We want a small wind turbine that keeps 12 V lead-acid batteries charged at cabins, pump houses and radio repeaters with no mains. The owners are far away, so it has to look after itself: follow the wind round any number of turns, stop charging when the battery is full, and not run away in a storm or if the battery comes off. Plan on 3,000 a year.

I need at least 350 W into the battery in a 12 m/s wind, and it should start by itself by 5 m/s. The owner must be able to set the charging limit anywhere from 14 to 15 V. Keep the rotor under 1.3 m across and the turbine under 7 kg without its mast, since one person lifts it into place with hand tools. It must survive 160 km/h, and no blade may touch the mast. It lives outdoors in rain and sun (IP54), and nobody goes up to grease it. A 40 A breaker and a stop switch are already at the foot of the tower.

The mast is 48.3 mm steel tube (1½ inch pipe size). We supply the top of it too: the tower builder takes over at its bottom end, the hub must be at least 1.25 m above that, and nothing in the box may be longer than 1.2 m. We build small electrical machines. We can have tooling made for repeat parts, but we can't work carbon fibre, and any heat treatment has to go outside.

---

**What the wind asks for**

1. **Rotor: 1.17 m, three blades.** At 12 m/s the wind through this disc carries 0.5 × 1.225 × 12³ × 1.075 m² = 1,138 W. If the blades take 41%, the shaft gets about 470 W. Losses of 70 W leave 400 W, or 28 A into the battery. A 1.1 m rotor would give about 350 W, with nothing in hand. The full 1.3 m would catch 23% more thrust for output that isn't asked for. With the tips at about 7.2 times the wind speed, the shaft turns at 1,400 rpm and carries 3.2 N m.

2. **Storm load: 230 N.** The stopped blades show about 0.07 m². At 160 km/h that is 0.07 × 1,210 Pa × 1.3 = 110 N. I take 230 N at the hub, about double, to cover gusts and a slowly turning rotor.

**Facing the wind without hitting the mast**

3. **Upwind rotor with a fixed fin.** A downwind rotor needs no tail, but its blades would cross the mast's wake 70 times a second at 1,400 rpm. Upwind, the tips must stay clear. The shaft tilts 4° nose up, which moves the lowest tip 585 × sin 4° = 41 mm forward and leaves 119 mm to the mast. I estimate that the tips bend up to 91 mm under 230 N, so a level shaft with about 78 mm would not do.

4. **Body, boom and fin in one A356 casting.** A sheet tail on a tube adds joints that vibration can loosen. The casting has a 4 mm wall, is hollow as far as the fin, and also carries heat from the electronics to the wind. The fin sweeps down and has a window.

5. **Endless yaw on one sealed 6007 bearing.** The storm thrust tilts it with 230 N × 0.089 m = 20 N m. On its 48.5 mm ball circle that acts like 4 × 20 / 0.0485 = 1.7 kN, against ratings of 16.8 kN dynamic and about 10 kN static. A hanging cable would twist up, so three slip rings carry plus, minus and earth. Each ring is 10 mm wide under an 8 mm brush, and grooves between the rings interrupt brush dust.

**Starting in light wind**

6. **Direct drive.** The standing blades give an estimated 0.027 N m at 4 m/s, so about 0.042 N m at 5 m/s. A gearbox would use that up, and so would full-contact bearing seals at 0.06 N m. The magnets therefore sit on the rotor's own shaft, in two 6203 bearings with low-friction lips.

7. **Twelve poles in 36 slots.** Magnets would catch on the stator teeth, so each has a crowned face and is skewed by one slot pitch, 10°. The gap is 0.7 mm to the magnets and 0.5 mm to the glass band that holds them if the glue fails. To keep it even, stator seat and bearing seats are turned in one chucking of the face cover.

**Stopping**

8. **Electric brake.** A furling tail needs a hinge in the weather and doesn't stop charging when the battery is full. Six transistors rectify the current and can short the windings, which brakes with up to 11 N m against 3.2 N m of rated torque. The brake is on unless the controller holds it off, and it has its own energy store. An adjuster in the body's flank sets the charging limit.

**Holding the blades**

9. **Blades in glass-filled SMC.** Carbon is ruled out, so stiffness comes from a solid 10 mm root tongue that runs out as a spine. At 1,500 rpm a blade of about 0.2 kg, centred 0.2 m out, pulls with roughly 1 kN. Two ¼ in screws clamp it to the die-cast hub, and an off-centre key prevents reversed fitting. The hub's nut sits in a hexagon, so the wind tightens it.

**Standing on 48.3 mm tube**

10. **Rubber-lined clamp.** A split socket with four M5 screws squeezes a 2.25 mm EPDM pad to 2 mm, 11%. Rubber insulates, hence the earth ring.

11. **Mast in two lengths, joined by a 1:30 taper.** A plain sleeve with 0.4 mm of play over 110 mm would rock the hub by 0.4 / 110 × 1,200 = 4 mm. The taper wedges without play. The 2 mm upper tube sees 230 × 1.056 / 3.23 cm³ = 75 MPa at its weld, well under the 355 MPa yield of S355; the weld's fatigue in gusts is yet to be calculated.

**Making, at 3,000 a year**

- Body, yaw shaft and clamp cap: gravity die cast in A356, heat treated outside, then machined and painted. The body needs a sand core because the ledges for the heat sink are undercut.
- Face cover, hub and heat sink: pressure die cast in A380, with draft, and stock on the machined faces.
- Blades: compression moulded. Nose cone: injection moulded in ASA, with barbs that strip off the core.
- Mast bell, rotor shaft, magnet drum and slip rings: turned. The rings are moulded into their carrier and then ground true to its spigot.
- Laminations, ring tags and brush springs: stamped. The stator is wound in place and varnished.
- Mast: sawn tube, galvanised after welding.
- Bought: bearings, circlips, wave washers, O-ring, brushes, transistors, adjuster, LED, wire and screws.

**Assembly**

1. Mould the slip rings into their carrier, solder the leads, push up the grommet and bond the carrier into the yaw shaft.
2. Press the rear bearing and wound stator into the face cover. Press in the magnet rotor, backing that bearing's inner ring with a tube. Add washers, front bearing, circlip and O-ring.
3. Fit LED, adjuster and controller through the body's mouth, then the yaw bearing and its circlip. Push in the yaw shaft; the cone on its carrier lifts the brushes, and a second circlip then holds the shaft in the bearing.
4. Connect the phase leads with the alternator beside the mouth, then close it with three screws.
5. On site: seat the mast taper, tighten its set screw, clamp on the head, fit hub and blades, tighten the hub nut to 55 N m and snap on the nose.

**Check against the brief**

- 350 W at 12 m/s: 400 W calculated at the head; to be tested. Each metre of 10 mm² cable to the battery takes 28² × 0.0035 Ω = 2.7 W, so we must ask its length.
- Start by 5 m/s: estimated at 4.5 m/s; to be tested with the second brake fitted. The margin is thin, 0.042 − 0.034 = 0.008 N m at 5 m/s, so that brake must run clear when released.
- Limit from 14 to 15 V: the adjuster is laid out for 13.6 to 17.0 V. At 17 V a lead-acid battery gives off explosive gas, so the controller caps the limit at 15 V, wherever the adjuster stands. That charging stops at the set limit, and at 15 V with the adjuster turned right up, is to be tested.
- Rotor under 1.3 m: met, 1.17 m.
- Under 7 kg: about 6 kg estimated, from 9.9 kg with the mast, which leaves about 1 kg for the second brake called for below. That is little for one that must outdo 11 N m, and with only about 10 mm free between shaft and slip rings the body may have to grow for it; to be weighed with both.
- 160 km/h and no mast strike: to be tested. Only about 28 mm remains at the estimated bend under 230 N, the price of glass instead of carbon. A rotor running free would take about 1,210 Pa × 1.075 m² × 0.8 = 1,040 N and could strike, so the second brake must prevent that.
- No runaway: not met yet, and still to be tested. The brake has not run on a bench, and a very sharp gust could overrun it. With no battery, the rotor may reach about 900 rpm before the store can hold it, for about 55 s at a time. Before release the rotor needs a second brake, not yet in the model that follows, that works without windings or supply, stops it in such a gust and keeps it still while someone works at the head. What trips it, and where it fits, have still to be worked out.
- Unlimited yaw: met, with slip rings and no stop. Whether the fin can turn the head against brush and seal friction needs a sum and a trial.
- IP54: to be tested, as is ageing in the sun. The O-ring is squeezed 20%.
- No greasing: met, all bearings are sealed.
- 40 A breaker: not shown. Rated output is 28 A in 10 mm² leads, but 13 m/s could give 400 W × (13/12)³ / 12 V = 42 A into a low battery, so the controller needs a current limit.
- Stop switch: open. If it only cuts the line, that is the no-battery case above; the buyer must tell us its type.
- 48.3 mm tube: met, 52.3 mm socket less 2 × 2 mm of rubber.
- Hub 1.25 m up: met, 1.40 m. Zinc on the taper adds 3 to 11 mm.
- Nothing over 1.2 m: met, the welded upper mast is 1,089 mm.
- One person, hand tools: to be tried on site.

One more trade-off: above about 13 m/s the brake protects the winding, and output then falls to roughly 100 W or less.

design.py (build123d, millimetres) builds the pieces and their assembly, and ends with product, the parts list, where each made piece names the folder of its shop programs. Its other words: bodies: what moves as one, the first standing still; joins: how the copies of a body hold; joints: a tree, each at 0 in the pose drawn; after: joints that move first; holds_by: the pair that keeps a setting, or hand, or load; flexible: thin and springy; order: each copy with the way it comes from, and how far; show: about six seconds of the product at work; stands: false if it is held, hung or bolted down; mounted: what a wall, door or bench holds; along: threaded on before the wire is fixed; in_place: wound, tied or threaded where it sits; carries: the load of its use; yearly: how many are made in a year; spec: the ratings, loads, sizes and flows of such a product; drives: what moves each axis; tools: tool points with their payload; harnesses: wires and cables with their ends, holds and runs, cut to length. Part 1 of 3:

FILE: design.py
"""Small wind turbine for 12 V batteries: three blades, direct-drive magnet alternator, built-in controller, free yaw."""
import functools
import math

from build123d import *


# ---- Frames. Both have their origin where the rotor shaft crosses the mast's axis.
# Shaft frame: x along the shaft toward the tail. Upright frame: z along the mast.
HUB_HEIGHT = 1400  # the tower goes on below z = 0
TILT = 4  # nose up, which keeps the blade tips off the mast
ROTOR_ANGLE = 70
CAP_ANGLE = 135  # the way the clamp cap faces
BLADES = 3
DRAFT = 1.5
EDGE = 0.5  # broken edges of turned pieces
NOSE_R = 0.4  # turned inside corners
DRILL_POINT = 118
DIE_STOCK = 0.5  # on the machined faces of die castings
DIE_DRAFT = 2
DIE_FILLET = 1
WEB_FILLET = 1.5  # where a boss or a rim meets a web
SEAT_FILLET = 0.6  # where a nut sits

# ---- Ratings
WATTS = 400
WATTS_LOST = 70  # in the winding, the core, the rectifier and the brushes
AMPS = 28
CHARGE_VOLTS = 14.1
CHARGE_RANGE = (13.6, 15.0)  # the adjuster's travel runs on to 17.0, but the controller caps the limit
PHASE_AMPS = 23
PHASE_VOLTS = 7.3
RPM = 1400  # in 12 m/s: the tips run at 7.2 times the wind, where the blades are best
HZ = 140
THRUST = 230
RATED_TORQUE = 3.2
BRAKE_TORQUE = 11

# ---- Mast
MAST_D = 48.3  # 1-1/2 in pipe size (ISO 4200)
MAST_WALL = 2
LOWER_MAST_WALL = 4
BELL_Z = 199  # mouth of the slip joint
BELL_D = 52.5
BELL_BORE = 48.1  # at its mouth
JOINT_TAPER = 1 / 30  # on the diameter: the bell wedges on the lower mast's end, which alone sets its height
JOINT_DRAW = 5  # left over the lower mast's end, so that the taper seats first
BELL_DEPTH = 110
BELL_TAPER = 35
BELL_BAND = 115  # the straight part of its outside
BELL_LEAD = (0.5, 1.5)  # lead-in of its mouth: wide, long
BELL_THROAT = 41
BELL_PILOT = (44, 6)  # centres the upper tube and backs its weld: diameter, long
BELL_SCREW_Z = 8  # above the mouth
BELL_SCREW_ANGLE = 228
# The set screw bears in a keyway, at whatever height the taper seats: the zinc on both faces lifts the bell by 3 to 11
MAST_KEYWAY = (5, 19, 1.2)  # wide, long, deep at the screw
MAST_KEYWAY_RISE = 6  # of its middle above the screw

# ---- Yaw shaft and mast clamp (upright frame)
COLLAR_D = 72
COLLAR_TOP = -97
COLLAR_BOTTOM = -174
SOCKET_TOP = -109
SOCKET_D = 52.3  # 48.3 pipe in its rubber pad
PAD_WALL = 2.25  # squeezed to 2 by the cap
PAD_LIP = 3
PAD_HOLE = 38
PAD_CORNER = 1.5
CAP_GAP = 1
CAP_CORNER = 9
CLAMP_SCREW_Y = 30.5
CLAMP_SCREW_Z = (-123, -153)
CLAMP_SEAT = 13  # under the screw heads, from the split
CLAMP_RIDGE_R = 4.5
CLAMP_RIDGE_PROUD = 1.7
CAP_RIDGE_END = 17
CAP_THREAD = 13
CAP_TAP_DRILL = (4.2, 14.5)
CLAMP_POCKET_D = 10
CLAMP_HOLE = 5.5
SOCKET_LEAD = (1, 2)  # wide, long
COLLAR_EDGE = 1.5
LEAD_BORE = 26  # takes the ring carrier
YAW_BEARING = (35, 43.6, 62, 14)  # 6007: bore, inner ring, outside, width
YAW_BEARING_Z = -89
YAW_BEARING_TOP = YAW_BEARING_Z + YAW_BEARING[3]
YAW_SEAT_PRESS = 0.04  # keeps the outer ring tight in the warm body
YAW_SHOULDER_D = 42
SHOULDER_FILLET = 2
JOURNAL_TOP = -69.5
JOURNAL_LEAD = (0.5, 1)  # wide, long
LEAD_WAY = 23.5  # under the grommet
LEAD_FUNNEL = (30, 3)  # wide, deep
GROMMET_SEAT = -104
GROMMET_LENGTH = 22.4  # up to the ring carrier
GROMMET_GRIP = 8
GROMMET_CELL = (9.4, 6.6)  # shuts in one solder joint: diameter, from the axis
GROMMET_CORNER = 1
GROMMET_NOSE = 3  # lines the way
GROMMET_HOLE = 5.5  # grips a 10 mm2 lead of 6.1

# ---- Circlips, DIN 471 and 472: groove diameter, groove width, thickness, lug, back, gap
YAW_SHAFT_CLIP = (33, 1.6, 1.5, 5.6, 3.9, 5)
YAW_BORE_CLIP = (65, 2.15, 2, 7.3, 5.5, 8.1)
FACE_CLIP = (42.5, 1.85, 1.75, 5.8, 3.9, 7)
CLIP_HOLE = 2.5

# ---- Slip rings and brushes (upright frame)
RING_D = 28
RING_BORE = 24
RING_WIDTH = 10
RING_Z = (-19, -32, -45)  # plus, minus, earth
RING_SIDE = (1, -1, 1)  # the side on which each brush bears
CARRIER_TOP = -7
SPIGOT_DEPTH = 12
CARRIER_FOOT = JOURNAL_TOP - SPIGOT_DEPTH
CARRIER_BORE = 17.5
CARRIER_FLOOR = 3
CARRIER_SKIN = 1  # over the tags
CARRIER_DRAFT = 1
CARRIER_FILLET = 1
CARRIER_LEAD = (4.5, 6.5)  # a cone lifts the brushes, whose free horns stand 10.8 from the axis, as the carrier goes in: wide, long
CARRIER_GROOVE = (2, 1.5)  # between the rings, so that brush dust can't be smeared across: wide, deep
GROOVE_Z = [(upper + lower) / 2 for upper, lower in zip(RING_Z, RING_Z[1:])]
SKIM_STOCK = 0.08  # a side, turned and ground off the rings and the carrier together after moulding
SPIGOT_PLAY = 0.1
RING_KEYWAY = (6.1, 12.2)  # seat of the tag: wide, from the axis
TAG_WIDTH = 6
TAG_T = 1.5
TAG_FOOT = 7.5
TAG_R = 9.5  # outside of its leg
TAG_JOG = 45
TAG_BEND = 1.5
TAG_TIP = -92
LEAD_CORE = 4.2
LEAD_R = TAG_R - TAG_T - LEAD_CORE / 2  # each lead is lap soldered along the inside of its tag
BRUSH_LENGTH = 14
BRUSH_WIDTH = 8
BRUSH_BACK = 21
BRUSH_CORNER = 0.4
LEAF_T = 0.5
LEAF_WIDTH = 10
LEAF_BEND = 1.5
LEAF_CORNER = 3.8
LEAF_TIP = -8
LEAF_SCREW_Y = 28
LEAF_FREE = 6  # degrees that it is bent further than it sits: 2.5 at the brush, which bears with 5.5 N
LEAF_TAB = (1.5, 6.5, 3)  # soldered through the board, so that the leaf can't turn on its screw: wide, from the screw, long
LEAF_TAB_BEND = 1
TAB_SLOT = (1.7, 2.9, 6.3)  # wide, long, from the screw
M4_HOLE = 4.3

# ---- Body (shaft frame)
SEAM_X = -37
SEAM_R = 71
BODY_WALL = 4
# x, top, bottom, radius at the top, radius at the bottom, depth from the top bulb down to the fin's thickness
BODY_ROWS = [
    (SEAM_X, SEAM_R, -SEAM_R, SEAM_R, SEAM_R, 0),
    (-20, 68, -70.5, 69, 69, 0),
    (0, 59.5, -69.5, 64.5, 64.5, 0),
    (20, 47.5, -68.5, 58, 58, 0),
    (55, 29, -67, 48, 48, 0),
    (90, 18, -61, 39.5, 39.5, 0),
    (130, 14, -47, 30.5, 30.5, 0),
    (170, 17.5, -33, 23.5, 22, 4),
    (205, 24, -27.5, 19, 14, 15),
    (235, 28, -38.5, 16, 8, 30),
    (260, 28.5, -65, 14, 5, 42),
    (295, 22.5, -111, 12, 3.5, 30),
    (330, 12.5, -158, 10, 3.5, 12),
    (355, 5, -191, 8, 3.5, 8),
    (373, -0.5, -209, 6, 3, 8),
    (390, -6, -217, 4, 3, 8),
    (412, -12, -218.5, 3, 3, 8),
    (475, -30, -213.5, 2.5, 2.5, 8),
]
ROOM_END = 215  # the cored hollow ends here
RIM_BACK = -25
CORE_FILLET = 2
# Window in the fin: x, z, corner radius
WINDOW = [(238, -1, 17), (296, 5, 100), (336, -8, 40), (356, -23, 2), (328, -23, 28), (298, -46, 25),
          (337, -104, 200), (403, -193, 3), (383, -191, 6), (296, -81, 200), (265, -45, 100)]
# Trailing edge from the top down, closed outside the body
TRAILING_EDGE = [(376, 20, 0), (376, -4, 3), (370, -12, 4), (378, -19, 6), (468, -207, 9), (460, -220, 0), (490, -220, 0), (490, 20, 0)]
TAIL_HOLE = (458, -205)
TAIL_HOLE_D = 8
DIMPLES = [(409, -205), (424, -194), (425, -206), (440, -193), (441, -201)]
DIMPLE = (1.5, 4.5, 2)  # a shallow cone: radius of its floor, radius so high above that
DIMPLE_FLOOR = 1.3  # from the middle plane
WINDOW_DRAFT = 3
WINDOW_ROUND = 2
TRAILING_CROWN = (10, 8)  # the edge is rounded: it falls back so far, this far to each side
NECK_BOTTOM = -95.5  # upright frame
NECK_TOP = -30
NECK_BLEND = 5
NECK_THROAT = 56
LEDGE_Y = 31  # the two ledges that carry the heat sink
LEDGE_SECTION = (30, 15, 6)  # wide, high, corner radius
LEDGE_LENGTH = 17
LEDGE_PAD = (11, 12, 1.5)  # milled land on each: wide, high, proud
MOUNT_PILOT = (3.7, 14)  # for the thread-forming screws
POT_X = 86
POT_AXIS_Z = -21  # where its axis crosses the middle plane
POT_DIP = 25
POT_SEAT = 33  # inside face, along its axis
POT_PANEL = 2.5
POT_RECESS = [(-7.5, 13, 3), (-7.5, -13, 3), (20, 0, 3)]
POT_PAD_R = 15  # backs the recess's corners
POT_HOLE = 7.3
LED_HOLE = 5.1
REGISTER_D = 118.2  # pilots on the stator
REGISTER_LEAD = 0.3  # a larger one would run under the O-ring
CAST_STOCK = 1.5  # on the machined faces of gravity castings
LED_X = 96
LED_SEAT = -53
LED_BOSS_R = 5
SCREW_BOSS = (6, 10)  # behind the rim, for each face screw: radius, long

# ---- Face (shaft frame)
FACE_X = -66
FACE_R = 68
FACE_WALL = 3
FACE_SCREWS = 3
FACE_SCREW_R = 64.5
FACE_SCREW_SEAT = -61
FACE_SCREW_DEPTH = 16  # thread in the body
FACE_TAP_DRILL = (3.8, 18)
FACE_NOTCH = 8.5
FACE_RIB_R = 3.5
FACE_RIB_PROUD = 1.5
FACE_RIB_START = -64
FACE_RIB_END = (-43, -40)  # the bead runs out between these
FACE_FRONT_POCKET = (59, 65, 11)  # the rim is cored from both sides between the screw bosses: inner radius, outer radius, deep
FACE_BACK_POCKET = (62.5, 68, 14.5)
FACE_POCKET_DRAFT = 4
FACE_POCKET_CORNER = 2.3
FACE_BOSS_WIDTH = 12
FACE_GUSSETS = 6
FACE_GUSSET = (3, 12, 39, 2)  # thick, high at the boss, reach, high there
FACE_HOLE = 5.2
FACE_CORE = (4.4, 3.6)  # cored leads of the screw holes
STATOR_SEAT_STOCK = (0.3, 0.8)  # left by the draft, at the mouth and at the bottom
BEARING_SEAT_STOCK = (0.3, 1.2)
BOSS_LIP_STOCK = (0.5, 0.7)
SEAT_LEAD = (0.5, 1)  # lead-in of bearing and stator seats: wide, long
BOSS_R = 24
BOSS_ROOT_R = 25
BOSS_FRONT = -76
BOSS_BACK = -40
BOSS_LIP_D = 34
MAIN_BEARING = (17, 24.4, 40, 12)  # 6203: bore, inner ring, outside, width
BEARING_PLAY = 0.05  # between the balls and the outer ring
BEARING_BACK = -42.5
BEARING_PRESS = 0.02  # the rear main bearing, which takes the thrust while the front one floats
JOURNAL_PRESS = 0.01  # on the rotor shaft
BEARING_WASHER = (17, 24, 1.5)
REAR_BEARING_X = BEARING_BACK - MAIN_BEARING[3]
FRONT_BEARING_X = REAR_BEARING_X - 2 * BEARING_WASHER[2] - MAIN_BEARING[3]
WAVE_WASHER = (33.2, 39.6, 0.5)
ORING_CORD = 1.5
ORING_GROOVE = (2, 1.2)  # wide, deep

# ---- Alternator, 12 poles and 36 slots (shaft frame)
STATOR_R = 59
STATOR_PRESS = 0.09
STATOR_BORE_R = 40
STATOR_FRONT = -49
STATOR_BACK = -28
STATOR_LEAD = 1.5  # chamfer that leads it through the O-ring and into the body's register
STACK = STATOR_BACK - STATOR_FRONT
SHOULDER_R = 56
FACE_WELL_R = 55.3  # at the bottom of the room for the end turns
ISOLATOR_D = 117.8
ISOLATOR_BORE = 111.6
ISOLATOR_T = 3
# The face screws clamp the stack between the isolator and the body's shoulder with about 2 kN. With a lamination too few
# that still holds 30 N m when heat has eased the press fit; with one too many the seam still shuts
ISOLATOR_SQUEEZE = 0.6
STATOR_SEAT_X = STATOR_FRONT - ISOLATOR_T + ISOLATOR_SQUEEZE
SLOTS = 36
SLOT_IN = 41.3
SLOT_OUT = 54
SLOT_MOUTH = 2
TOOTH = 3.5
SLOT_CORNER = 1
SLOT_VARNISH = 0.03
WEDGE = (3.6, 24, 0.5)  # shuts a slot: wide, long, thick
END_TURNS = 12
COIL_SPAN = 3  # slots
COIL_TIERS = ((42, 48.2), (47.8, 53.8))  # the end turns cross in two tiers: inner and outer radius
COIL_NECK = 2
COIL_ROUND = 2.5
COIL_TURNS = 10
COIL_WIRE = 1.29  # 16 AWG
COIL_LAYERS = 2  # coils in each pair of slots
COIL_PATHS = 3  # in parallel, which leaves 40 turns in series in a phase
PHASE_START = -58  # the leads leave the end turns side by side, this many degrees from the y axis
PHASE_TIE = -30  # and are tied down on them here
PHASE_LEAD_D = 4.6
PHASE_LEAN = (-40, -25, 10)  # of their ring terminals
PHASE_ROOT = 25  # free length from the coils to the tie
PHASE_SLEEVE = 70  # from the middle of the tie to that of the clip, too short to reach the drum or the rings
PHASE_TAILS = (57, 51, 50)  # from the clip to each stud
POLES = 12
AIR_GAP = 0.7  # to the magnets
BAND_T = 0.2  # glass tape over them
MAGNET_WIDTH = 17
MAGNET_PLAY = 0.15  # a side, in its pocket
MAGNET_CROWN = 16.5  # radius of its face: the gap opens toward its edges, which takes nine tenths off the cogging
GLUE_LINE = 0.1  # toughened epoxy, kept so thick by glass beads
MAGNET_SKEW = 6  # sides and crown are skewed by one slot pitch, against the rest
DRUM_R = 36.5
POCKET_FLOOR = 34.5  # from the axis
DRUM_RIM = 6.5
DRUM_FILLET = 1
DRUM_HUB_R = 14
DRUM_HUB_FRONT = -38
SHAFT_BACK = -24
SHAFT_FRONT = -101
SHAFT_COLLAR_D = 23
SHAFT_PRESS = 0.04
SHAFT_THREAD = (15.875, 1.411)  # 5/8-18 UNF
SHAFT_THREAD_END = -83
SHAFT_RELIEF = (13.8, 3)
SHAFT_SOCKET = (8, 9)  # takes a 5/16 in key
SOCKET_PILOT = (8.2, 11)  # the broach's pilot, with room for its chips
SHAFT_UNDERCUT = (16.4, 2)  # run-out for the grinding wheel at both sides of the collar
SHAFT_LEAD = (0.5, 1.5)  # lead-in of the journal and the drum's seat: high, long

# ---- Hub, blades and nose (shaft frame; the first blade along z, its leading edge toward -y)
HUB_FRONT = -81
HUB_BACK = -73
HUB_WALL = 3
HUB_RIM = (61.2, 62.9)  # at the front, where the nose cone seats, and the back
HUB_BORE = 16
HUB_CORE = (15.3, 14.2)  # its bore as cast, at the front and the back
HUB_BOSS_R = 17.5
HUB_BOSS_FRONT = -93
HUB_NOSE_D = 23.5  # bears on the inner ring
HUB_NOSE_ROOT_D = 24.3
HUB_NUT_X = -85
HUB_NUT = (23.8, 9.5)  # 5/8-18 jam nut: flats, height
HUB_NUT_PLAY = 0.45  # a side, at the mouth of its hexagon
HUB_RIB = 3.6
HUB_RIB_SLOPE = (30, 58, 2)  # falls from this radius to that, where it is so high
HUB_ARM = 26  # wide: it carries the blade's pull from each pedestal to the boss
HUB_ARM_POCKET = (18.5, 35, 68, 3.5)  # an arc round the boss cores it from the back: radius, degrees at its start and along it, wide
SEAT_HEIGHT = 16
SEAT_POCKET = (24, 12, -5)  # holds a locknut by its flats: long, wide, its middle's y
SEAT_RAMP = 30  # degrees, of the step at its inner end
SEAT_CORNER = 4
SEAT_WIDTH = 34
SEAT_SPAN = (22, 56)
SEAT_FLOOR = 4.5
ROOT_X = -94
ROOT_LEAD = 3
ROOT_PITCH = 20
ROOT_T = 10
ROOT_WIDTH = 38
SPINE_END = 120
# Half of the tongue, which runs out into the windward face as a spine: half width, radius, corner radius
ROOT_OUTLINE = [(17, 23, 4), (ROOT_WIDTH / 2, 44, 20), (ROOT_WIDTH / 2, 80, 60), (8, SPINE_END, 0)]
SPINE_FALL = (72, 0.8, 100)  # its faces fall from this radius to so much a side, over this bend radius
# A wedge key on each pedestal, to one side of the screws, lines the blade up and lets it on one way only
KEY_OFFSET = 12
KEY_SECTION = (6.2, 4, 1.8)  # wide at its foot, at its top, high
KEY_SPAN = (28, 53)
KEY_PLAY = 0.3  # casting and moulding each stray 0.15, and the root must lie on its seat
ROOT_DRAFT = 0.4  # over the tongue's thickness
BLADE_SCREW_R = (31, 47)
BLADE_HOLE = 6.6
BLADE_WASHER = (6.7, 12.7, 1.6)  # spreads the 5 kN of a screw at 8 N m
WASHER_RECESS = (13.2, 13.6, 3.6)  # at its floor, at its mouth, deep
WASHER_SEAT = ROOT_T / 2 - WASHER_RECESS[2]
TIP_R = 585
# radius, leading edge ahead of the blade's axis, its x, chord, pitch, thickness
BLADE_ROWS = [
    (45, 52.5, -112, 117.5, 20, 5.5),
    (75, 52, -112.5, 114, 19.5, 5.5),
    (100, 48.5, -111, 106, 18.5, 6),
    (120, 43.5, -107.5, 93.5, 16.5, 6.5),
    (150, 35.5, -103, 75.5, 12.5, 6.8),
    (190, 27.5, -100.5, 59, 9.5, 6.8),
    (260, 19, -99.5, 43.5, 6.5, 6.6),
    (350, 13, -100, 31, 4.5, 5.7),
    (450, 9, -102, 23.5, 3, 4.2),
    (TIP_R, 5.5, -104.5, 16.5, 1.5, 2.4),
]
CAMBER = 0.3  # of the thickness, which leaves the windward face nearly flat
TRAILING_T = 0.9
ROOT_EDGE = [(56, 58, 0), (51.5, 47.5, 2), (17, 69, 0), (-17, 68.5, 0), (-63.5, 49, 2), (-68, 59, 0)]  # along the root's chord, radius, corner radius
NOSE_X = -69
NOSE_PROFILE = [(0, 66.5), (30, 63.5), (67.5, 38), (67.5, 0)]  # poles of its curve: ahead of the rim, radius
NOSE_WALL = 3  # keeps the tabs hooked at full speed
NOSE_CATCH = 0.9
NOSE_BARB = (25, 10)  # degrees from the blade's axis, and wide
NOSE_BARB_SECTION = (0.1, 0.5, 0.2, 1.2)  # play round the hub, land, short of the rim, root outside the hub
NOSE_BARB_RAMP = 30  # degrees from square, of the holding face, by which it strips off the mould's core
NOSE_BARB_SHIFT = 6  # the openings lie ahead of the blades' axes
NOSE_PLAY = 0.8
NOSE_OPENING_CORNER = 1
NOSE_OPENING_FLARE = (1, 1.5)  # of its two sides, toward the rim

# ---- Controller (upright frame)
BOARD_X = 24
BOARD_T = 1.6
BOARD_D = 98
BOARD_Z = -14
BOARD_BACK = BOARD_X + BOARD_T
SINK_GAP = 9.5
SINK_X = BOARD_BACK + SINK_GAP
SINK_T = 3.5
SINK_BACK = SINK_X + SINK_T
SINK_D = 90
SINK_Z = -17
SINK_BOSS_R = 4.8
SINK_DRAFT = 3
SINK_FILLET = 0.8
SINK_NOTCH = (11, 2)  # radius, corner radius
SINK_FINS = 7
SINK_FIN = (2.4, 8, 8.5, 48)  # thick, high, pitch, long
SINK_LAND = (50, 22, 0.5)  # milled under each row of semiconductors: long, wide, proud
SINK_LAND_CORNER = 3
THERMAL_PAD = (53, 25, 0.3)
THERMAL_PAD_CORNER = 2
THERMAL_PAD_HOLE = 3.2
MOUNT_HOLE = 4.5
MOUNT_Y = 39
NOTCH = (-22, 27, 9)  # way for the signal wires: y, z, radius
BRIDGE_Y = -4
# Each phase has a column: stud, rectifier FET to plus above, brake FET to minus below.
BRIDGE_PITCH = 17
STUD_Z = -2
UPPER_FET_Z = 7  # their screws
LOWER_FET_Z = -41
DEVICE = (15.9, 21, 5, 6.2)  # TO-247: wide, long, thick, hole from the end
DEVICE_EYE = 3.6
DEVICE_LEG = (1.2, 0.6, 2.4)  # wide, thick, above its back
DEVICE_PINS = 20  # from the hole to the bent legs
DEVICE_PITCH = 5.45
DEVICE_HOLE = 1.6
DEVICE_MIDDLE = DEVICE[3] - DEVICE[1] / 2
PLUG_AT = (-4, 27)
SIGNAL_BED = (58, -26, 12)  # the signal wires are bedded in silicone on the body's wall here (shaft frame), so that no pull reaches the solder lugs
LUG_T = 0.8
POST_AT = (22, 21)  # a standoff on the board carries the clip of the phase leads
POST = (5, 8, 15)  # thread, flats, long
M5_HOLE = 5.3
LEAD_CLIP_ANGLE = 65  # the way from the post to the leads, from the y axis
LEAD_CLIP = (10, 12, 0.8, 1.5)  # bundle; its band: wide, thick, bend
LEAD_CLIP_LEG = (13, 19)  # from the bundle's axis to the screw and to the end
LEAD_CLIP_GAP = 0.2  # between its legs
LEAD_CLIP_LINER = (1.5, 14.4, 5, 285)  # thick, wide, straight length, degrees round the loop
LEAD_CLIP_HEIGHT = LEAD_CLIP[0] / 2 + LEAD_CLIP_LINER[0] + LEAD_CLIP[2]  # of the bundle's axis

# ---- Potentiometer, 16 mm with an M7 bush
POT_D = 16.5
POT_DEPTH = 8.5
POT_CORNER = 0.8
POT_BUSH = 7
POT_SHAFT = 6
POT_LENGTH = 10
POT_SHAFT_FOOT = 1.4  # inside the case
POT_PLAY = (0.04, 0.1)  # round and under the shaft
POT_SLOT = (0.9, 1.5)  # for a screwdriver: wide, deep
POT_PITCH = 0.75
POT_THREAD = 7  # length of its bush
POT_NUT = (10, 2.5)  # flats, height
POT_SEAL = (POT_BUSH, 14, 1)  # rubber washer behind the wall
POT_SEAL_SQUEEZE = 0.2
POT_TRACK = (12.5, 14, 1.4)  # the board that carries the lugs: long, wide, thick
POT_TRACK_Z = -2.6
POT_LUG = 5
POT_LUG_SECTION = (2.2, 0.5)
POT_REACH = 17.5
POT_LUG_Z = -3.55

# ---- Status LED, 5 mm
LED_LENS = (5, 8.6, 2.4)  # diameter, high, radius of its dome
LED_FLANGE = (5.8, 1)
LED_LEG = (0.5, 4)  # square, long
LED_PITCH = 2.5

# ---- Screws: diameter, pitch, length, head diameter, head height, key
BLADE_SCREW = (6.35, 1.27, 22.2, 9.5, 6.35, 4.76)  # 1/4-20 x 7/8 in
BLADE_NUT = (11.1, 8, 2.3)  # flats, height, collar
FACE_SCREW = (4.83, 1.058, 38.1, 7.9, 4.8, 3.97)  # 10-24 x 1-1/2 in
BOARD_SCREW = (4.17, 0.794, 25.4, 6.9, 4.2, 3.57)  # 8-32 x 1 in
CLAMP_SCREW = (5, 0.8, 25, 8.5, 5, 4)
MAST_SCREW = (4, 0.7, 5, 2)  # set screw: diameter, pitch, length, key
DEVICE_SCREW = (3, 0.5, 10, 5.7, 1.65, 2)
BRUSH_SCREW = (4, 10, 8, 3.1)  # pan head: diameter, length, head diameter, head height
PHASE_STUD = (4, 12, 8, 3.1)
POST_SCREW = (5, 0.8, 8, 8.5, 5, 4)
M5_WASHER = (5.3, 10, 1)
M3_WASHER = (3.2, 7, 0.6)  # conical spring washer, DIN 6796, pressed flat
M4_NUT = (7, 3.2)
M4_LOCK = (4.1, 7.6, 0.9)  # spring lock washer, DIN 127

# ---- Planes and places
LOWER_MAST_LENGTH = BELL_Z + BELL_DEPTH - JOINT_DRAW
LOWER_MAST_TIP = BELL_BORE - (BELL_DEPTH - JOINT_DRAW) * JOINT_TAPER
BELL_FLOOR_D = BELL_BORE - BELL_DEPTH * JOINT_TAPER
KEYWAY_FLOOR = (BELL_BORE - BELL_SCREW_Z * JOINT_TAPER) / 2 - MAST_KEYWAY[2]
KEYWAY_Z = BELL_Z + BELL_SCREW_Z + MAST_KEYWAY_RISE
UPPER_MAST_Z = BELL_Z + BELL_DEPTH + BELL_TAPER
UPPER_MAST_LENGTH = HUB_HEIGHT + SOCKET_TOP - PAD_LIP - UPPER_MAST_Z
BASE = (Align.CENTER, Align.CENTER, Align.MIN)
HANG = (Align.CENTER, Align.CENTER, Align.MAX)
UPRIGHT = Rot(0, -TILT, 0)  # the upright frame, seen from the shaft frame
ROOT_PLANE = Plane((ROOT_X, -ROOT_LEAD, 0), x_dir=Vector(0, -1, 0).rotate(Axis.Z, -ROOT_PITCH), z_dir=Vector(-1, 0, 0).rotate(Axis.Z, -ROOT_PITCH))
POT_PLANE = Plane((POT_X, 0, POT_AXIS_Z), x_dir=(1, 0, 0), z_dir=Vector(0, -1, 0).rotate(Axis.X, POT_DIP)).offset(POT_SEAT)
BLADE_TURNS = [Rot(k * 360 / BLADES, 0, 0) for k in range(BLADES)]
BLADE_HOLES = [turn * ROOT_PLANE.location * Pos(0, r, 0) for turn in BLADE_TURNS for r in BLADE_SCREW_R]
FACE_TURNS = [Rot(k * 360 / FACE_SCREWS, 0, 0) for k in range(FACE_SCREWS)]
POLE_TURNS = [Rot(k * 360 / POLES, 0, 0) for k in range(POLES)]
LUG_X = BOARD_X - M4_NUT[1] - LUG_T
MOUNTS = [(-MOUNT_Y, SINK_Z), (MOUNT_Y, SINK_Z)]
LEAF_SCREWS = [(side * LEAF_SCREW_Y, z) for side, z in zip(RING_SIDE, RING_Z)]
LEAF_TABS = [(y, z - side * TAB_SLOT[2]) for side, (y, z) in zip(RING_SIDE, LEAF_SCREWS)]
LEAF_CLAMP_X = BOARD_X - LEAF_T - M4_LOCK[2]
COLUMNS = [BRIDGE_Y + k * BRIDGE_PITCH for k in (-1, 0, 1)]
STUDS, UPPER_FETS, LOWER_FETS = ([(y, z) for y in COLUMNS] for z in (STUD_Z, UPPER_FET_Z, LOWER_FET_Z))
UPPER_LEGS, LOWER_LEGS = ([(y, z) for y in COLUMNS] for z in (UPPER_FET_Z - DEVICE_PINS, LOWER_FET_Z + DEVICE_PINS))
DEVICE_ROWS = [Pos(-BRIDGE_Y, z - BOARD_Z) * Rot(0, 0, turn) for z, turn in ((UPPER_FET_Z, 0), (LOWER_FET_Z, 180))]  # on the heat sink, legs toward each other


def aft(x, y=0, z=0):
    """A plane across the x axis that faces the tail; its own x and y are y and z."""
    return Plane((x, y, z), x_dir=(0, 1, 0), z_dir=(1, 0, 0))


def fore(x, y=0, z=0):
    """A plane across the x axis that faces the wind; its own x and y are -y and z."""
    return Plane((x, y, z), x_dir=(0, -1, 0), z_dir=(-1, 0, 0))


def upright(plane):
    return Plane(UPRIGHT * plane.location)


def outline(points, plane=Plane.XY):
    """A closed sketch through (u, v) or (u, v, corner radius)."""
    if sum(a[0] * b[1] - a[1] * b[0] for a, b in zip(points, points[1:] + points[:1])) < 0:
        points = points[::-1]
    with BuildSketch(plane, mode=Mode.PRIVATE) as sketch:
        Polygon(*[p[:2] for p in points], align=None)
        for p in points:
            if len(p) > 2 and p[2]:
                fillet(sketch.vertices().sort_by_distance((*p[:2], 0))[0], p[2])
    return sketch.sketch


def drilled(d, depth):
    """A blind hole below z = 0, with the drill's point."""
    with BuildPart(mode=Mode.PRIVATE) as hole:
        revolve(outline([(0, 0), (d / 2, 0), (d / 2, -depth), (0, -depth - d / 2 / math.tan(math.radians(DRILL_POINT / 2)))], Plane.XZ), Axis.Z)
    return hole.part


def faired(rows, x):
    """The row at x, on smooth curves through the given rows."""
    k = max(0, min(sum(r[0] <= x for r in rows) - 1, len(rows) - 2))

    def slope(j, i):
        a, b, c = rows[min(max(j - 1, 0), len(rows) - 3):][:3]
        p, q = (b[i] - a[i]) / (b[0] - a[0]), (c[i] - b[i]) / (c[0] - b[0])
        return p + (q - p) * (2 * rows[j][0] - a[0] - b[0]) / (c[0] - a[0]) if p and q else 0

    a, b = rows[k], rows[k + 1]
    h = b[0] - a[0]
    t = (x - a[0]) / h
    return [(1 + 2 * t) * (1 - t) ** 2 * a[i] + t * (1 - t) ** 2 * h * slope(k, i) + t * t * (3 - 2 * t) * b[i] + t * t * (t - 1) * h * slope(k + 1, i) for i in range(len(a))]


def stations(start, end, count):
    return [start + (end - start) * k / (count - 1) for k in range(count)]


# ======== Mast
def make_lower_mast():
    bore, run_out = MAST_D / 2 - LOWER_MAST_WALL, BELL_Z - (MAST_D - BELL_BORE) / JOINT_TAPER
    with BuildPart() as mast:
        revolve(outline([(bore, 0), (MAST_D / 2, 0), (MAST_D / 2, run_out), (LOWER_MAST_TIP / 2, LOWER_MAST_LENGTH, EDGE), (bore, LOWER_MAST_LENGTH)], Plane.YZ), Axis.Z)
        with BuildSketch(aft(KEYWAY_FLOOR, 0, KEYWAY_Z)):
            SlotOverall(MAST_KEYWAY[1], MAST_KEYWAY[0], rotation=90)
        extrude(amount=LOWER_MAST_WALL, mode=Mode.SUBTRACT)
    return mast.part


def make_upper_mast():
    with BuildPart() as mast:
        with BuildSketch():
            Circle(MAST_D / 2)
            Circle(MAST_D / 2 - MAST_WALL, mode=Mode.SUBTRACT)
        extrude(amount=UPPER_MAST_LENGTH)
    return mast.part


def make_mast_bell():
    # The upper tube's expanded end is a turned piece, butt welded on
    throat, pilot, weld = BELL_THROAT / 2, BELL_PILOT[0] / 2, BELL_DEPTH + BELL_TAPER
    with BuildPart() as bell:
        revolve(outline([(BELL_BORE / 2 + BELL_LEAD[0], 0), (BELL_D / 2, 0, EDGE), (BELL_D / 2, BELL_BAND), (MAST_D / 2, weld), (pilot, weld),
                         (pilot, weld + BELL_PILOT[1], EDGE), (throat, weld + BELL_PILOT[1]), (throat, BELL_DEPTH), (BELL_FLOOR_D / 2, BELL_DEPTH, NOSE_R),
                         ((BELL_BORE - BELL_LEAD[1] * JOINT_TAPER) / 2, BELL_LEAD[1])], Plane.XZ), Axis.Z)
        with Locations(aft(BELL_D / 2, 0, BELL_SCREW_Z)):
            Hole(MAST_SCREW[0] / 2, BELL_D / 2)  # M4
    return bell.part


def make_yaw_pad():
    bore, height = MAST_D / 2, SOCKET_TOP - COLLAR_BOTTOM
    with BuildPart() as pad:
        revolve(outline([(bore, 0, EDGE), (bore + PAD_WALL, 0, EDGE), (bore + PAD_WALL, height, PAD_CORNER), (PAD_HOLE / 2, height, EDGE),
                         (PAD_HOLE / 2, height - PAD_LIP, EDGE), (bore, height - PAD_LIP)], Plane.XZ), Axis.Z)
    return pad.part


# ======== Yaw joint
def cap_side(gap):
    """What the cap takes of the collar, seen along the split; gap moves the line into the cap."""
    top = SOCKET_TOP - gap
    return outline([(gap, COLLAR_BOTTOM - CAP_CORNER), (COLLAR_D, COLLAR_BOTTOM - CAP_CORNER), (COLLAR_D, top + COLLAR_D * math.tan(math.radians(DRAFT))),
                    (gap, top, CAP_CORNER - gap)], Plane.XZ)


CLAMP_SCREWS = [(side * CLAMP_SCREW_Y, z) for side in (1, -1) for z in CLAMP_SCREW_Z]


def clamp_circles(plane, diameter):
    with BuildSketch(plane, mode=Mode.PRIVATE) as sketch:
        with Locations(*CLAMP_SCREWS):
            Circle(diameter / 2)
    return sketch.sketch


def clamp_ridges(end):
    """Ridges over the screws, from the split to x = end."""
    with BuildPart(mode=Mode.PRIVATE) as ridges:
        with Locations(*[(0, 0, z) for z in CLAMP_SCREW_Z]):
            Torus(COLLAR_D / 2 + CLAMP_RIDGE_PROUD - CLAMP_RIDGE_R, CLAMP_RIDGE_R)
        with Locations((end / 2, 0, COLLAR_BOTTOM)):
            Box(abs(end), 2 * COLLAR_D, COLLAR_TOP - COLLAR_BOTTOM, align=BASE, mode=Mode.INTERSECT)
    return ridges.part


def clamp_pockets():
    with BuildPart(mode=Mode.PRIVATE) as pockets:
        for place in CLAMP_SCREWS:
            with Locations(fore(-CLAMP_SEAT, *place)):
                Cone(CLAMP_POCKET_D / 2, CLAMP_POCKET_D / 2 + COLLAR_D / 2 * math.tan(math.radians(DRAFT)), COLLAR_D / 2, align=BASE)
    return pockets.part


def make_yaw_shaft():
    journal, groove, socket = YAW_BEARING[0] / 2, YAW_SHAFT_CLIP[0] / 2, SOCKET_D / 2
    groove_top, bore = YAW_BEARING_TOP + YAW_SHAFT_CLIP[1], LEAD_BORE / 2
    with BuildPart() as shaft:
        # Journal 35 j5 for a 6007 bearing: a light fit, which is pushed home and levered out again without harm to the balls. Groove to DIN 471
        revolve(outline([(0, COLLAR_BOTTOM), (COLLAR_D / 2, COLLAR_BOTTOM, COLLAR_EDGE), (COLLAR_D / 2, COLLAR_TOP, EDGE),
                         (YAW_SHOULDER_D / 2, COLLAR_TOP, SHOULDER_FILLET), (YAW_SHOULDER_D / 2, YAW_BEARING_Z), (journal, YAW_BEARING_Z),
                         (journal, YAW_BEARING_TOP), (groove, YAW_BEARING_TOP), (groove, groove_top), (journal, groove_top),
                         (journal, JOURNAL_TOP - JOURNAL_LEAD[1]), (journal - JOURNAL_LEAD[0], JOURNAL_TOP), (0, JOURNAL_TOP)], Plane.XZ), Axis.Z)
        add(clamp_ridges(-CLAMP_SEAT))
        # Socket for a 1-1/2 in pipe in its pad, way for the leads, seat for the grommet and the ring carrier
        revolve(outline([(0, COLLAR_BOTTOM), (socket + SOCKET_LEAD[0], COLLAR_BOTTOM), (socket, COLLAR_BOTTOM + SOCKET_LEAD[1]), (socket, SOCKET_TOP, NOSE_R),
                         (LEAD_FUNNEL[0] / 2, SOCKET_TOP), (LEAD_WAY / 2, SOCKET_TOP + LEAD_FUNNEL[1]), (LEAD_WAY / 2, GROMMET_SEAT), (bore, GROMMET_SEAT, NOSE_R),
                         (bore, JOURNAL_TOP - EDGE / 2), (bore + EDGE / 2, JOURNAL_TOP), (0, JOURNAL_TOP)], Plane.XZ), Axis.Z, mode=Mode.SUBTRACT)
        extrude(cap_side(-CAP_GAP / 2), amount=COLLAR_D, both=True, mode=Mode.SUBTRACT)
        add(clamp_pockets(), mode=Mode.SUBTRACT)
        extrude(clamp_circles(fore(0), CLAMP_HOLE), amount=CLAMP_SEAT, mode=Mode.SUBTRACT)
    return shaft.part


def clamp_cap_casting():
    rise = COLLAR_D * math.tan(math.radians(DRAFT))
    with BuildPart(mode=Mode.PRIVATE) as cap:
        with Locations(Pos(0, 0, COLLAR_BOTTOM) * Rot(0, 0, 180)):
            Cylinder(COLLAR_D / 2, COLLAR_TOP - COLLAR_BOTTOM, align=BASE)
        extrude(outline([(0, COLLAR_BOTTOM), (COLLAR_D, COLLAR_BOTTOM + rise), (COLLAR_D, COLLAR_BOTTOM)], Plane.XZ), amount=COLLAR_D, both=True, mode=Mode.SUBTRACT)
        extrude(cap_side(CAP_GAP / 2).moved(Pos(0, COLLAR_D, 0)), amount=2 * COLLAR_D, mode=Mode.INTERSECT)
        fillet(cap.edges().filter_by(GeomType.ELLIPSE).sort_by(Axis.Z)[0], COLLAR_EDGE)
        add(clamp_ridges(CAP_RIDGE_END))
        extrude(outline([(-1, COLLAR_BOTTOM), (CAP_GAP / 2, COLLAR_BOTTOM), (CAP_GAP / 2, COLLAR_TOP), (-1, COLLAR_TOP)], Plane.XZ), amount=COLLAR_D, both=True, mode=Mode.SUBTRACT)
        revolve(outline([(0, COLLAR_BOTTOM), (SOCKET_D / 2 + SOCKET_LEAD[0], COLLAR_BOTTOM), (SOCKET_D / 2, COLLAR_BOTTOM + SOCKET_LEAD[1]), (SOCKET_D / 2, COLLAR_TOP),
                         (0, COLLAR_TOP)], Plane.YZ), Axis.Z, mode=Mode.SUBTRACT)
    return cap.part


def make_clamp_cap():
    with BuildPart() as cap:
        add(clamp_cap_casting())
        extrude(clamp_circles(aft(CAP_GAP / 2), CLAMP_SCREW[0]), amount=CAP_THREAD, mode=Mode.SUBTRACT)  # M5
        with Locations(*[fore(CAP_GAP / 2, y, z) for y, z in CLAMP_SCREWS]):
            add(drilled(*CAP_TAP_DRILL), mode=Mode.SUBTRACT)
    return cap.part


def make_slip_ring():
    with BuildPart() as ring:
        Cylinder(RING_D / 2, RING_WIDTH)
        Hole(RING_BORE / 2)
        Box(RING_KEYWAY[1], RING_KEYWAY[0], RING_WIDTH, align=(Align.MIN, Align.CENTER, Align.CENTER), mode=Mode.SUBTRACT)
    return ring.part


def ring_tag(ring_z):
    """Its foot is brazed into the ring's keyway; its leg passes the rings below and ends under the carrier, where the lead is soldered on."""
    seat, top, tip, slope = RING_KEYWAY[1], RING_WIDTH / 2, TAG_TIP - ring_z, math.radians(TAG_JOG)
    knee, shift = top - TAG_FOOT, TAG_T * math.tan(slope / 2)
    heel, wide = knee - (seat - TAG_R) / math.tan(slope), TAG_BEND + TAG_T
    with BuildPart() as tag:
        extrude(outline([(seat, top), (seat, knee, wide), (TAG_R, heel, TAG_BEND), (TAG_R, tip), (TAG_R - TAG_T, tip),
                         (TAG_R - TAG_T, heel + shift, wide), (seat - TAG_T, knee + shift, TAG_BEND), (seat - TAG_T, top)], Plane.XZ), amount=TAG_WIDTH / 2, both=True)
    return tag.part


def make_plus_tag():
    return ring_tag(RING_Z[0])


def make_minus_tag():
    return ring_tag(RING_Z[1])


def make_earth_tag():
    return ring_tag(RING_Z[2])


TAG_TURNS = [Rot(0, 0, k * 360 / len(RING_Z)) for k in range(len(RING_Z))]
TAGS = [Pos(0, 0, z) * turn for z, turn in zip(RING_Z, TAG_TURNS)]


def carrier_hollow():
    """Cored from the top, with a rib over each tag. The floor shuts out the damp air of the mast."""
    flat, floor = TAG_R - TAG_T - CARRIER_SKIN, CARRIER_FOOT + CARRIER_FLOOR
    with BuildPart(mode=Mode.PRIVATE) as hollow:
        with BuildSketch(Plane((0, 0, CARRIER_TOP), x_dir=(1, 0, 0), z_dir=(0, 0, -1))) as section:
            Circle(CARRIER_BORE / 2)
            with PolarLocations(flat + TAG_WIDTH, len(RING_Z)):
                Circle(TAG_WIDTH, mode=Mode.SUBTRACT)
            fillet(section.vertices(), 2 * CARRIER_FILLET)
        extrude(amount=CARRIER_TOP - floor, taper=CARRIER_DRAFT)
        fillet(hollow.faces().sort_by(Axis.Z)[0].edges(), CARRIER_FILLET)
    return hollow.part


def carrier_outside(stock=0):
    spigot, track = LEAD_BORE / 2 - SPIGOT_PLAY, RING_D / 2 + stock
    with BuildPart(mode=Mode.PRIVATE) as carrier:
        revolve(outline([(0, CARRIER_FOOT), (spigot - EDGE, CARRIER_FOOT), (spigot, CARRIER_FOOT + 2 * EDGE), (spigot, JOURNAL_TOP), (track, JOURNAL_TOP),
                         (track, CARRIER_TOP - CARRIER_LEAD[1] - stock), (RING_D / 2 - CARRIER_LEAD[0], CARRIER_TOP), (0, CARRIER_TOP)], Plane.XZ), Axis.Z)
    return carrier.part


def brazed_ring(ring_z, stock=0):
    """A slip ring with its tag, as it is laid in the mould: the braze has filled the keyway."""
    with BuildPart(mode=Mode.PRIVATE) as ring:
        Cylinder(RING_D / 2 + stock, RING_WIDTH)
        Hole(RING_BORE / 2)
        add(ring_tag(ring_z))
    return ring.part


def make_ring_carrier():
    with BuildPart() as carrier:
        add(carrier_outside())
        add(carrier_hollow(), mode=Mode.SUBTRACT)
        add([place * brazed_ring(z) for place, z in zip(TAGS, RING_Z)], mode=Mode.SUBTRACT)
        with BuildSketch(Plane.XZ):
            with Locations(*[(RING_D / 2, z) for z in GROOVE_Z]):
                Rectangle(2 * CARRIER_GROOVE[1], CARRIER_GROOVE[0])
        revolve(axis=Axis.Z, mode=Mode.SUBTRACT)
    return carrier.part


def make_lead_grommet():
    # It is bedded in sealant on the shoulder in the yaw shaft. It takes the weight of the leads, and its cells keep their joints off the bore and each other
    outside, nose = LEAD_BORE / 2 - SPIGOT_PLAY, LEAD_WAY / 2 - SPIGOT_PLAY
    with BuildPart() as grommet:
        revolve(outline([(0, -GROMMET_NOSE), (nose, -GROMMET_NOSE), (nose, 0), (outside, 0, GROMMET_CORNER), (outside, GROMMET_LENGTH), (0, GROMMET_LENGTH)], Plane.XZ), Axis.Z)
        with PolarLocations(LEAD_R, len(RING_Z)):
            Hole(GROMMET_HOLE / 2)
        with BuildSketch(Plane.XY.offset(GROMMET_GRIP)):
            with PolarLocations(GROMMET_CELL[1], len(RING_Z)):
                Circle(GROMMET_CELL[0] / 2)
        extrude(amount=GROMMET_LENGTH, mode=Mode.SUBTRACT)
        chamfer(grommet.faces().sort_by(Axis.Z)[0].inner_wires().edges(), GROMMET_CORNER)
    return grommet.part


def make_brush():
    with BuildPart() as brush:
        with BuildSketch(Plane.XY.offset(-BRUSH_WIDTH / 2)) as section:
            Rectangle(BRUSH_LENGTH, BRUSH_BACK, align=(Align.CENTER, Align.MIN))
            Circle(RING_D / 2, mode=Mode.SUBTRACT)
            fillet(section.vertices(), BRUSH_CORNER)
        extrude(amount=BRUSH_WIDTH)
    return brush.part


def make_brush_spring():
    foot, back, (wide, reach, long) = BOARD_X - LEAF_T, BRUSH_BACK + LEAF_T, LEAF_TAB
    with BuildPart() as leaf:
        extrude(outline([(LEAF_TIP, BRUSH_BACK), (BOARD_X, BRUSH_BACK, LEAF_BEND + LEAF_T), (BOARD_X, LEAF_SCREW_Y), (foot, LEAF_SCREW_Y),
                         (foot, back, LEAF_BEND), (LEAF_TIP, back)]), amount=LEAF_WIDTH / 2, both=True)
        extrude(outline([(foot, 0), (foot, -reach - LEAF_T, LEAF_TAB_BEND + LEAF_T), (BOARD_X + long, -reach - LEAF_T), (BOARD_X + long, -reach),
                         (BOARD_X, -reach, LEAF_TAB_BEND), (BOARD_X, 0)], Plane.XZ.offset(-LEAF_SCREW_Y)), amount=wide / 2, both=True)
        with BuildSketch(aft(foot, LEAF_SCREW_Y)):
            RectangleRounded(LEAF_WIDTH, LEAF_WIDTH, LEAF_CORNER)
        extrude(amount=LEAF_T)
        with Locations(aft(foot, LEAF_SCREW_Y)):
            Cylinder(M4_HOLE / 2, LEAF_T, align=BASE, mode=Mode.SUBTRACT)
    return leaf.part


# ======== Body
def body_section(x, top, bottom, r_top, r_bottom, waist):
    """A round top and a round bottom joined by smooth flanks: a circle at the front, a bulb over a thin fin at the tail."""
    step = math.pi / 8
    swell = 3 / (2 + math.cos(step))  # a cubic spline runs inside its poles
    upper, lower = top - r_top, bottom + r_bottom
    poles = []
    for k in range(16):
        a, level = (k - 1) * step, min((k - 1) % 16, (1 - k) % 16)
        r, centre = (r_top, upper) if level <= 4 else (r_bottom, upper - waist) if level == 5 else (r_bottom, lower)
        poles.append((x, swell * r * math.sin(a), centre + swell * r * math.cos(a)))
    return Face(Wire([Edge.make_bspline(poles, range(17), 3, periodic=True)]))

def room_section(x):
    """The cored hollow, one wall inside the skin."""
    _, top, bottom, r_top, r_bottom, waist = faired(BODY_ROWS, x)
    walls = [BODY_WALL * math.hypot(1, b - a) for a, b in zip(faired(BODY_ROWS, x - 0.5), faired(BODY_ROWS, x + 0.5))]
    side = (walls[1] + walls[2]) / 2
    return body_section(x, top - walls[1], bottom + walls[2], r_top - side, r_bottom - side, waist)


@functools.cache
def body_skin():
    """Bell, boom, fin and neck as one solid, as the die leaves them."""
    reach, (back, side) = faired(BODY_ROWS, ROOM_END)[3], TRAILING_CROWN
    window, trailing = outline(WINDOW, Plane.XZ).face(), outline(TRAILING_EDGE, Plane.XZ).face()
    wide = Face(window.outer_wire().offset_2d(reach * math.tan(math.radians(WINDOW_DRAFT)), Kind.INTERSECTION))
    with BuildPart() as skin:
        loft([body_section(*faired(BODY_ROWS, x)) for x in stations(SEAM_X, BODY_ROWS[-1][0], 33)])
        with Locations(UPRIGHT * Pos(0, 0, NECK_BOTTOM)):
            Cylinder(COLLAR_D / 2, NECK_TOP - NECK_BOTTOM, align=BASE)
        fillet(skin.edges(Select.NEW), NECK_BLEND)
        # The window opens toward both die halves
        loft([wide.moved(Pos(0, -reach)), window, wide.moved(Pos(0, reach))], ruled=True, mode=Mode.SUBTRACT)
        fillet(skin.faces().sort_by(SortBy.AREA)[-1].inner_wires().sort_by(SortBy.LENGTH)[-2:].edges(), WINDOW_ROUND)
        loft([trailing.moved(Pos(-back, -side)), trailing, trailing.moved(Pos(-back, side))], mode=Mode.SUBTRACT)
        with Locations(Plane.XZ.offset(DIMPLE_FLOOR)):
            with Locations(*DIMPLES):
                Cone(*DIMPLE, align=BASE, mode=Mode.SUBTRACT)
    return skin.part


def ledge_pads(x):
    with BuildSketch(upright(aft(x)), mode=Mode.PRIVATE) as pads:
        with Locations(*MOUNTS):
            SlotOverall(LEDGE_PAD[1], LEDGE_PAD[0], rotation=90)
    return pads.sketch


@functools.cache
def body_room():
    """The sand core: the hollow, less the bosses, ledges and pads that stand in it."""
    (boss, long), deep = SCREW_BOSS, 3 * BODY_WALL
    with BuildPart(mode=Mode.PRIVATE) as ledges:
        with BuildSketch(upright(aft(SINK_BACK + LEDGE_PAD[2], 0, SINK_Z))):
            with GridLocations(2 * LEDGE_Y + LEDGE_SECTION[0], 0, 2, 1):
                RectangleRounded(*LEDGE_SECTION)
        extrude(amount=LEDGE_LENGTH, taper=DIE_DRAFT)
        fillet(ledges.faces().filter_by(upright(aft(0))).edges(), CORE_FILLET)
    with BuildPart(mode=Mode.PRIVATE) as room:
        loft([room_section(x) for x in stations(RIM_BACK, ROOM_END, 16)])
        fillet(room.faces().filter_by(GeomType.PLANE).edges(), CORE_FILLET)
        add(ledges.part, mode=Mode.SUBTRACT)
        with Locations((LED_X, 0, LED_SEAT)):
            Cylinder(LED_BOSS_R, deep, align=HANG, mode=Mode.SUBTRACT)
        fillet(room.faces().sort_by(SortBy.AREA)[-1].inner_wires().edges(), CORE_FILLET)
        extrude(ledge_pads(SINK_BACK), amount=LEDGE_PAD[2] + CORE_FILLET, mode=Mode.SUBTRACT)
        for turn in FACE_TURNS:
            place = turn * Pos(RIM_BACK, 0, FACE_SCREW_R)
            revolve(outline([(0, 0), (0, boss + CORE_FILLET), (CORE_FILLET / 2, boss, CORE_FILLET), (long, boss, 2 * CORE_FILLET), (long, 0)], Plane(place * Plane.XZ.location)),
                    Axis.X.located(place), mode=Mode.SUBTRACT)
        with Locations(POT_PLANE):
            Cone(POT_PAD_R, POT_PAD_R + deep, deep, align=BASE, mode=Mode.SUBTRACT)
    return room.part


def make_body():
    seat, groove, clip_z = (YAW_BEARING[2] - YAW_SEAT_PRESS) / 2, YAW_BORE_CLIP[0] / 2, YAW_BEARING_Z - YAW_BORE_CLIP[1]
    spigot, gland, gland_x = REGISTER_D / 2, STATOR_R + ORING_GROOVE[0], SEAM_X + ORING_GROOVE[1]
    with BuildPart() as body:
        add(body_skin())
        add(body_room(), mode=Mode.SUBTRACT)
        # Mouth: O-ring gland, register, and the shoulder that clamps the stator
        revolve(outline([(SEAM_X, 0), (SEAM_X, gland), (gland_x, gland), (gland_x, spigot + REGISTER_LEAD), (gland_x + REGISTER_LEAD, spigot),
                         (STATOR_BACK, spigot), (STATOR_BACK, SHOULDER_R), (RIM_BACK, SHOULDER_R), (RIM_BACK, 0)]), Axis.X, mode=Mode.SUBTRACT)
        # Neck: seat 62 P7 for a 6007 bearing, groove to DIN 472
        revolve(outline([(0, NECK_BOTTOM), (seat + EDGE, NECK_BOTTOM), (seat, NECK_BOTTOM + EDGE), (seat, clip_z), (groove, clip_z),
                         (groove, YAW_BEARING_Z), (seat, YAW_BEARING_Z), (seat, YAW_BEARING_TOP), (NECK_THROAT / 2, YAW_BEARING_TOP),
                         (NECK_THROAT / 2, NECK_TOP), (0, NECK_TOP)], upright(Plane.XZ)), Axis.Z.located(UPRIGHT), mode=Mode.SUBTRACT)
        with BuildSketch(aft(SEAM_X)):
            with PolarLocations(FACE_SCREW_R, FACE_SCREWS, 90):
                Circle(FACE_SCREW[0] / 2)
        extrude(amount=FACE_SCREW_DEPTH, mode=Mode.SUBTRACT)
        with Locations(fore(SEAM_X)):
            with PolarLocations(FACE_SCREW_R, FACE_SCREWS, 90):
                add(drilled(*FACE_TAP_DRILL), mode=Mode.SUBTRACT)
        with Locations(*[upright(fore(SINK_BACK, y, z)) for y, z in MOUNTS]):
            add(drilled(*MOUNT_PILOT), mode=Mode.SUBTRACT)
        # Recess and bush hole for the potentiometer
        extrude(outline(POT_RECESS, POT_PLANE.offset(POT_PANEL)), amount=3 * BODY_WALL, mode=Mode.SUBTRACT)
        with Locations(POT_PLANE):
            Cylinder(POT_HOLE / 2, POT_PANEL, align=BASE, mode=Mode.SUBTRACT)
        with Locations((LED_X, 0, LED_SEAT)):
            Cylinder(LED_HOLE / 2, 3 * BODY_WALL, align=HANG, mode=Mode.SUBTRACT)
        with BuildSketch(Plane.XZ):
            with Locations(TAIL_HOLE):
                Circle(TAIL_HOLE_D / 2)
        extrude(amount=2 * BODY_WALL, both=True, mode=Mode.SUBTRACT)
    return body.part


# ======== Alternator
def face_radius(x):
    return FACE_R + (SEAM_R - FACE_R) * (x - FACE_X) / (SEAM_X - FACE_X)
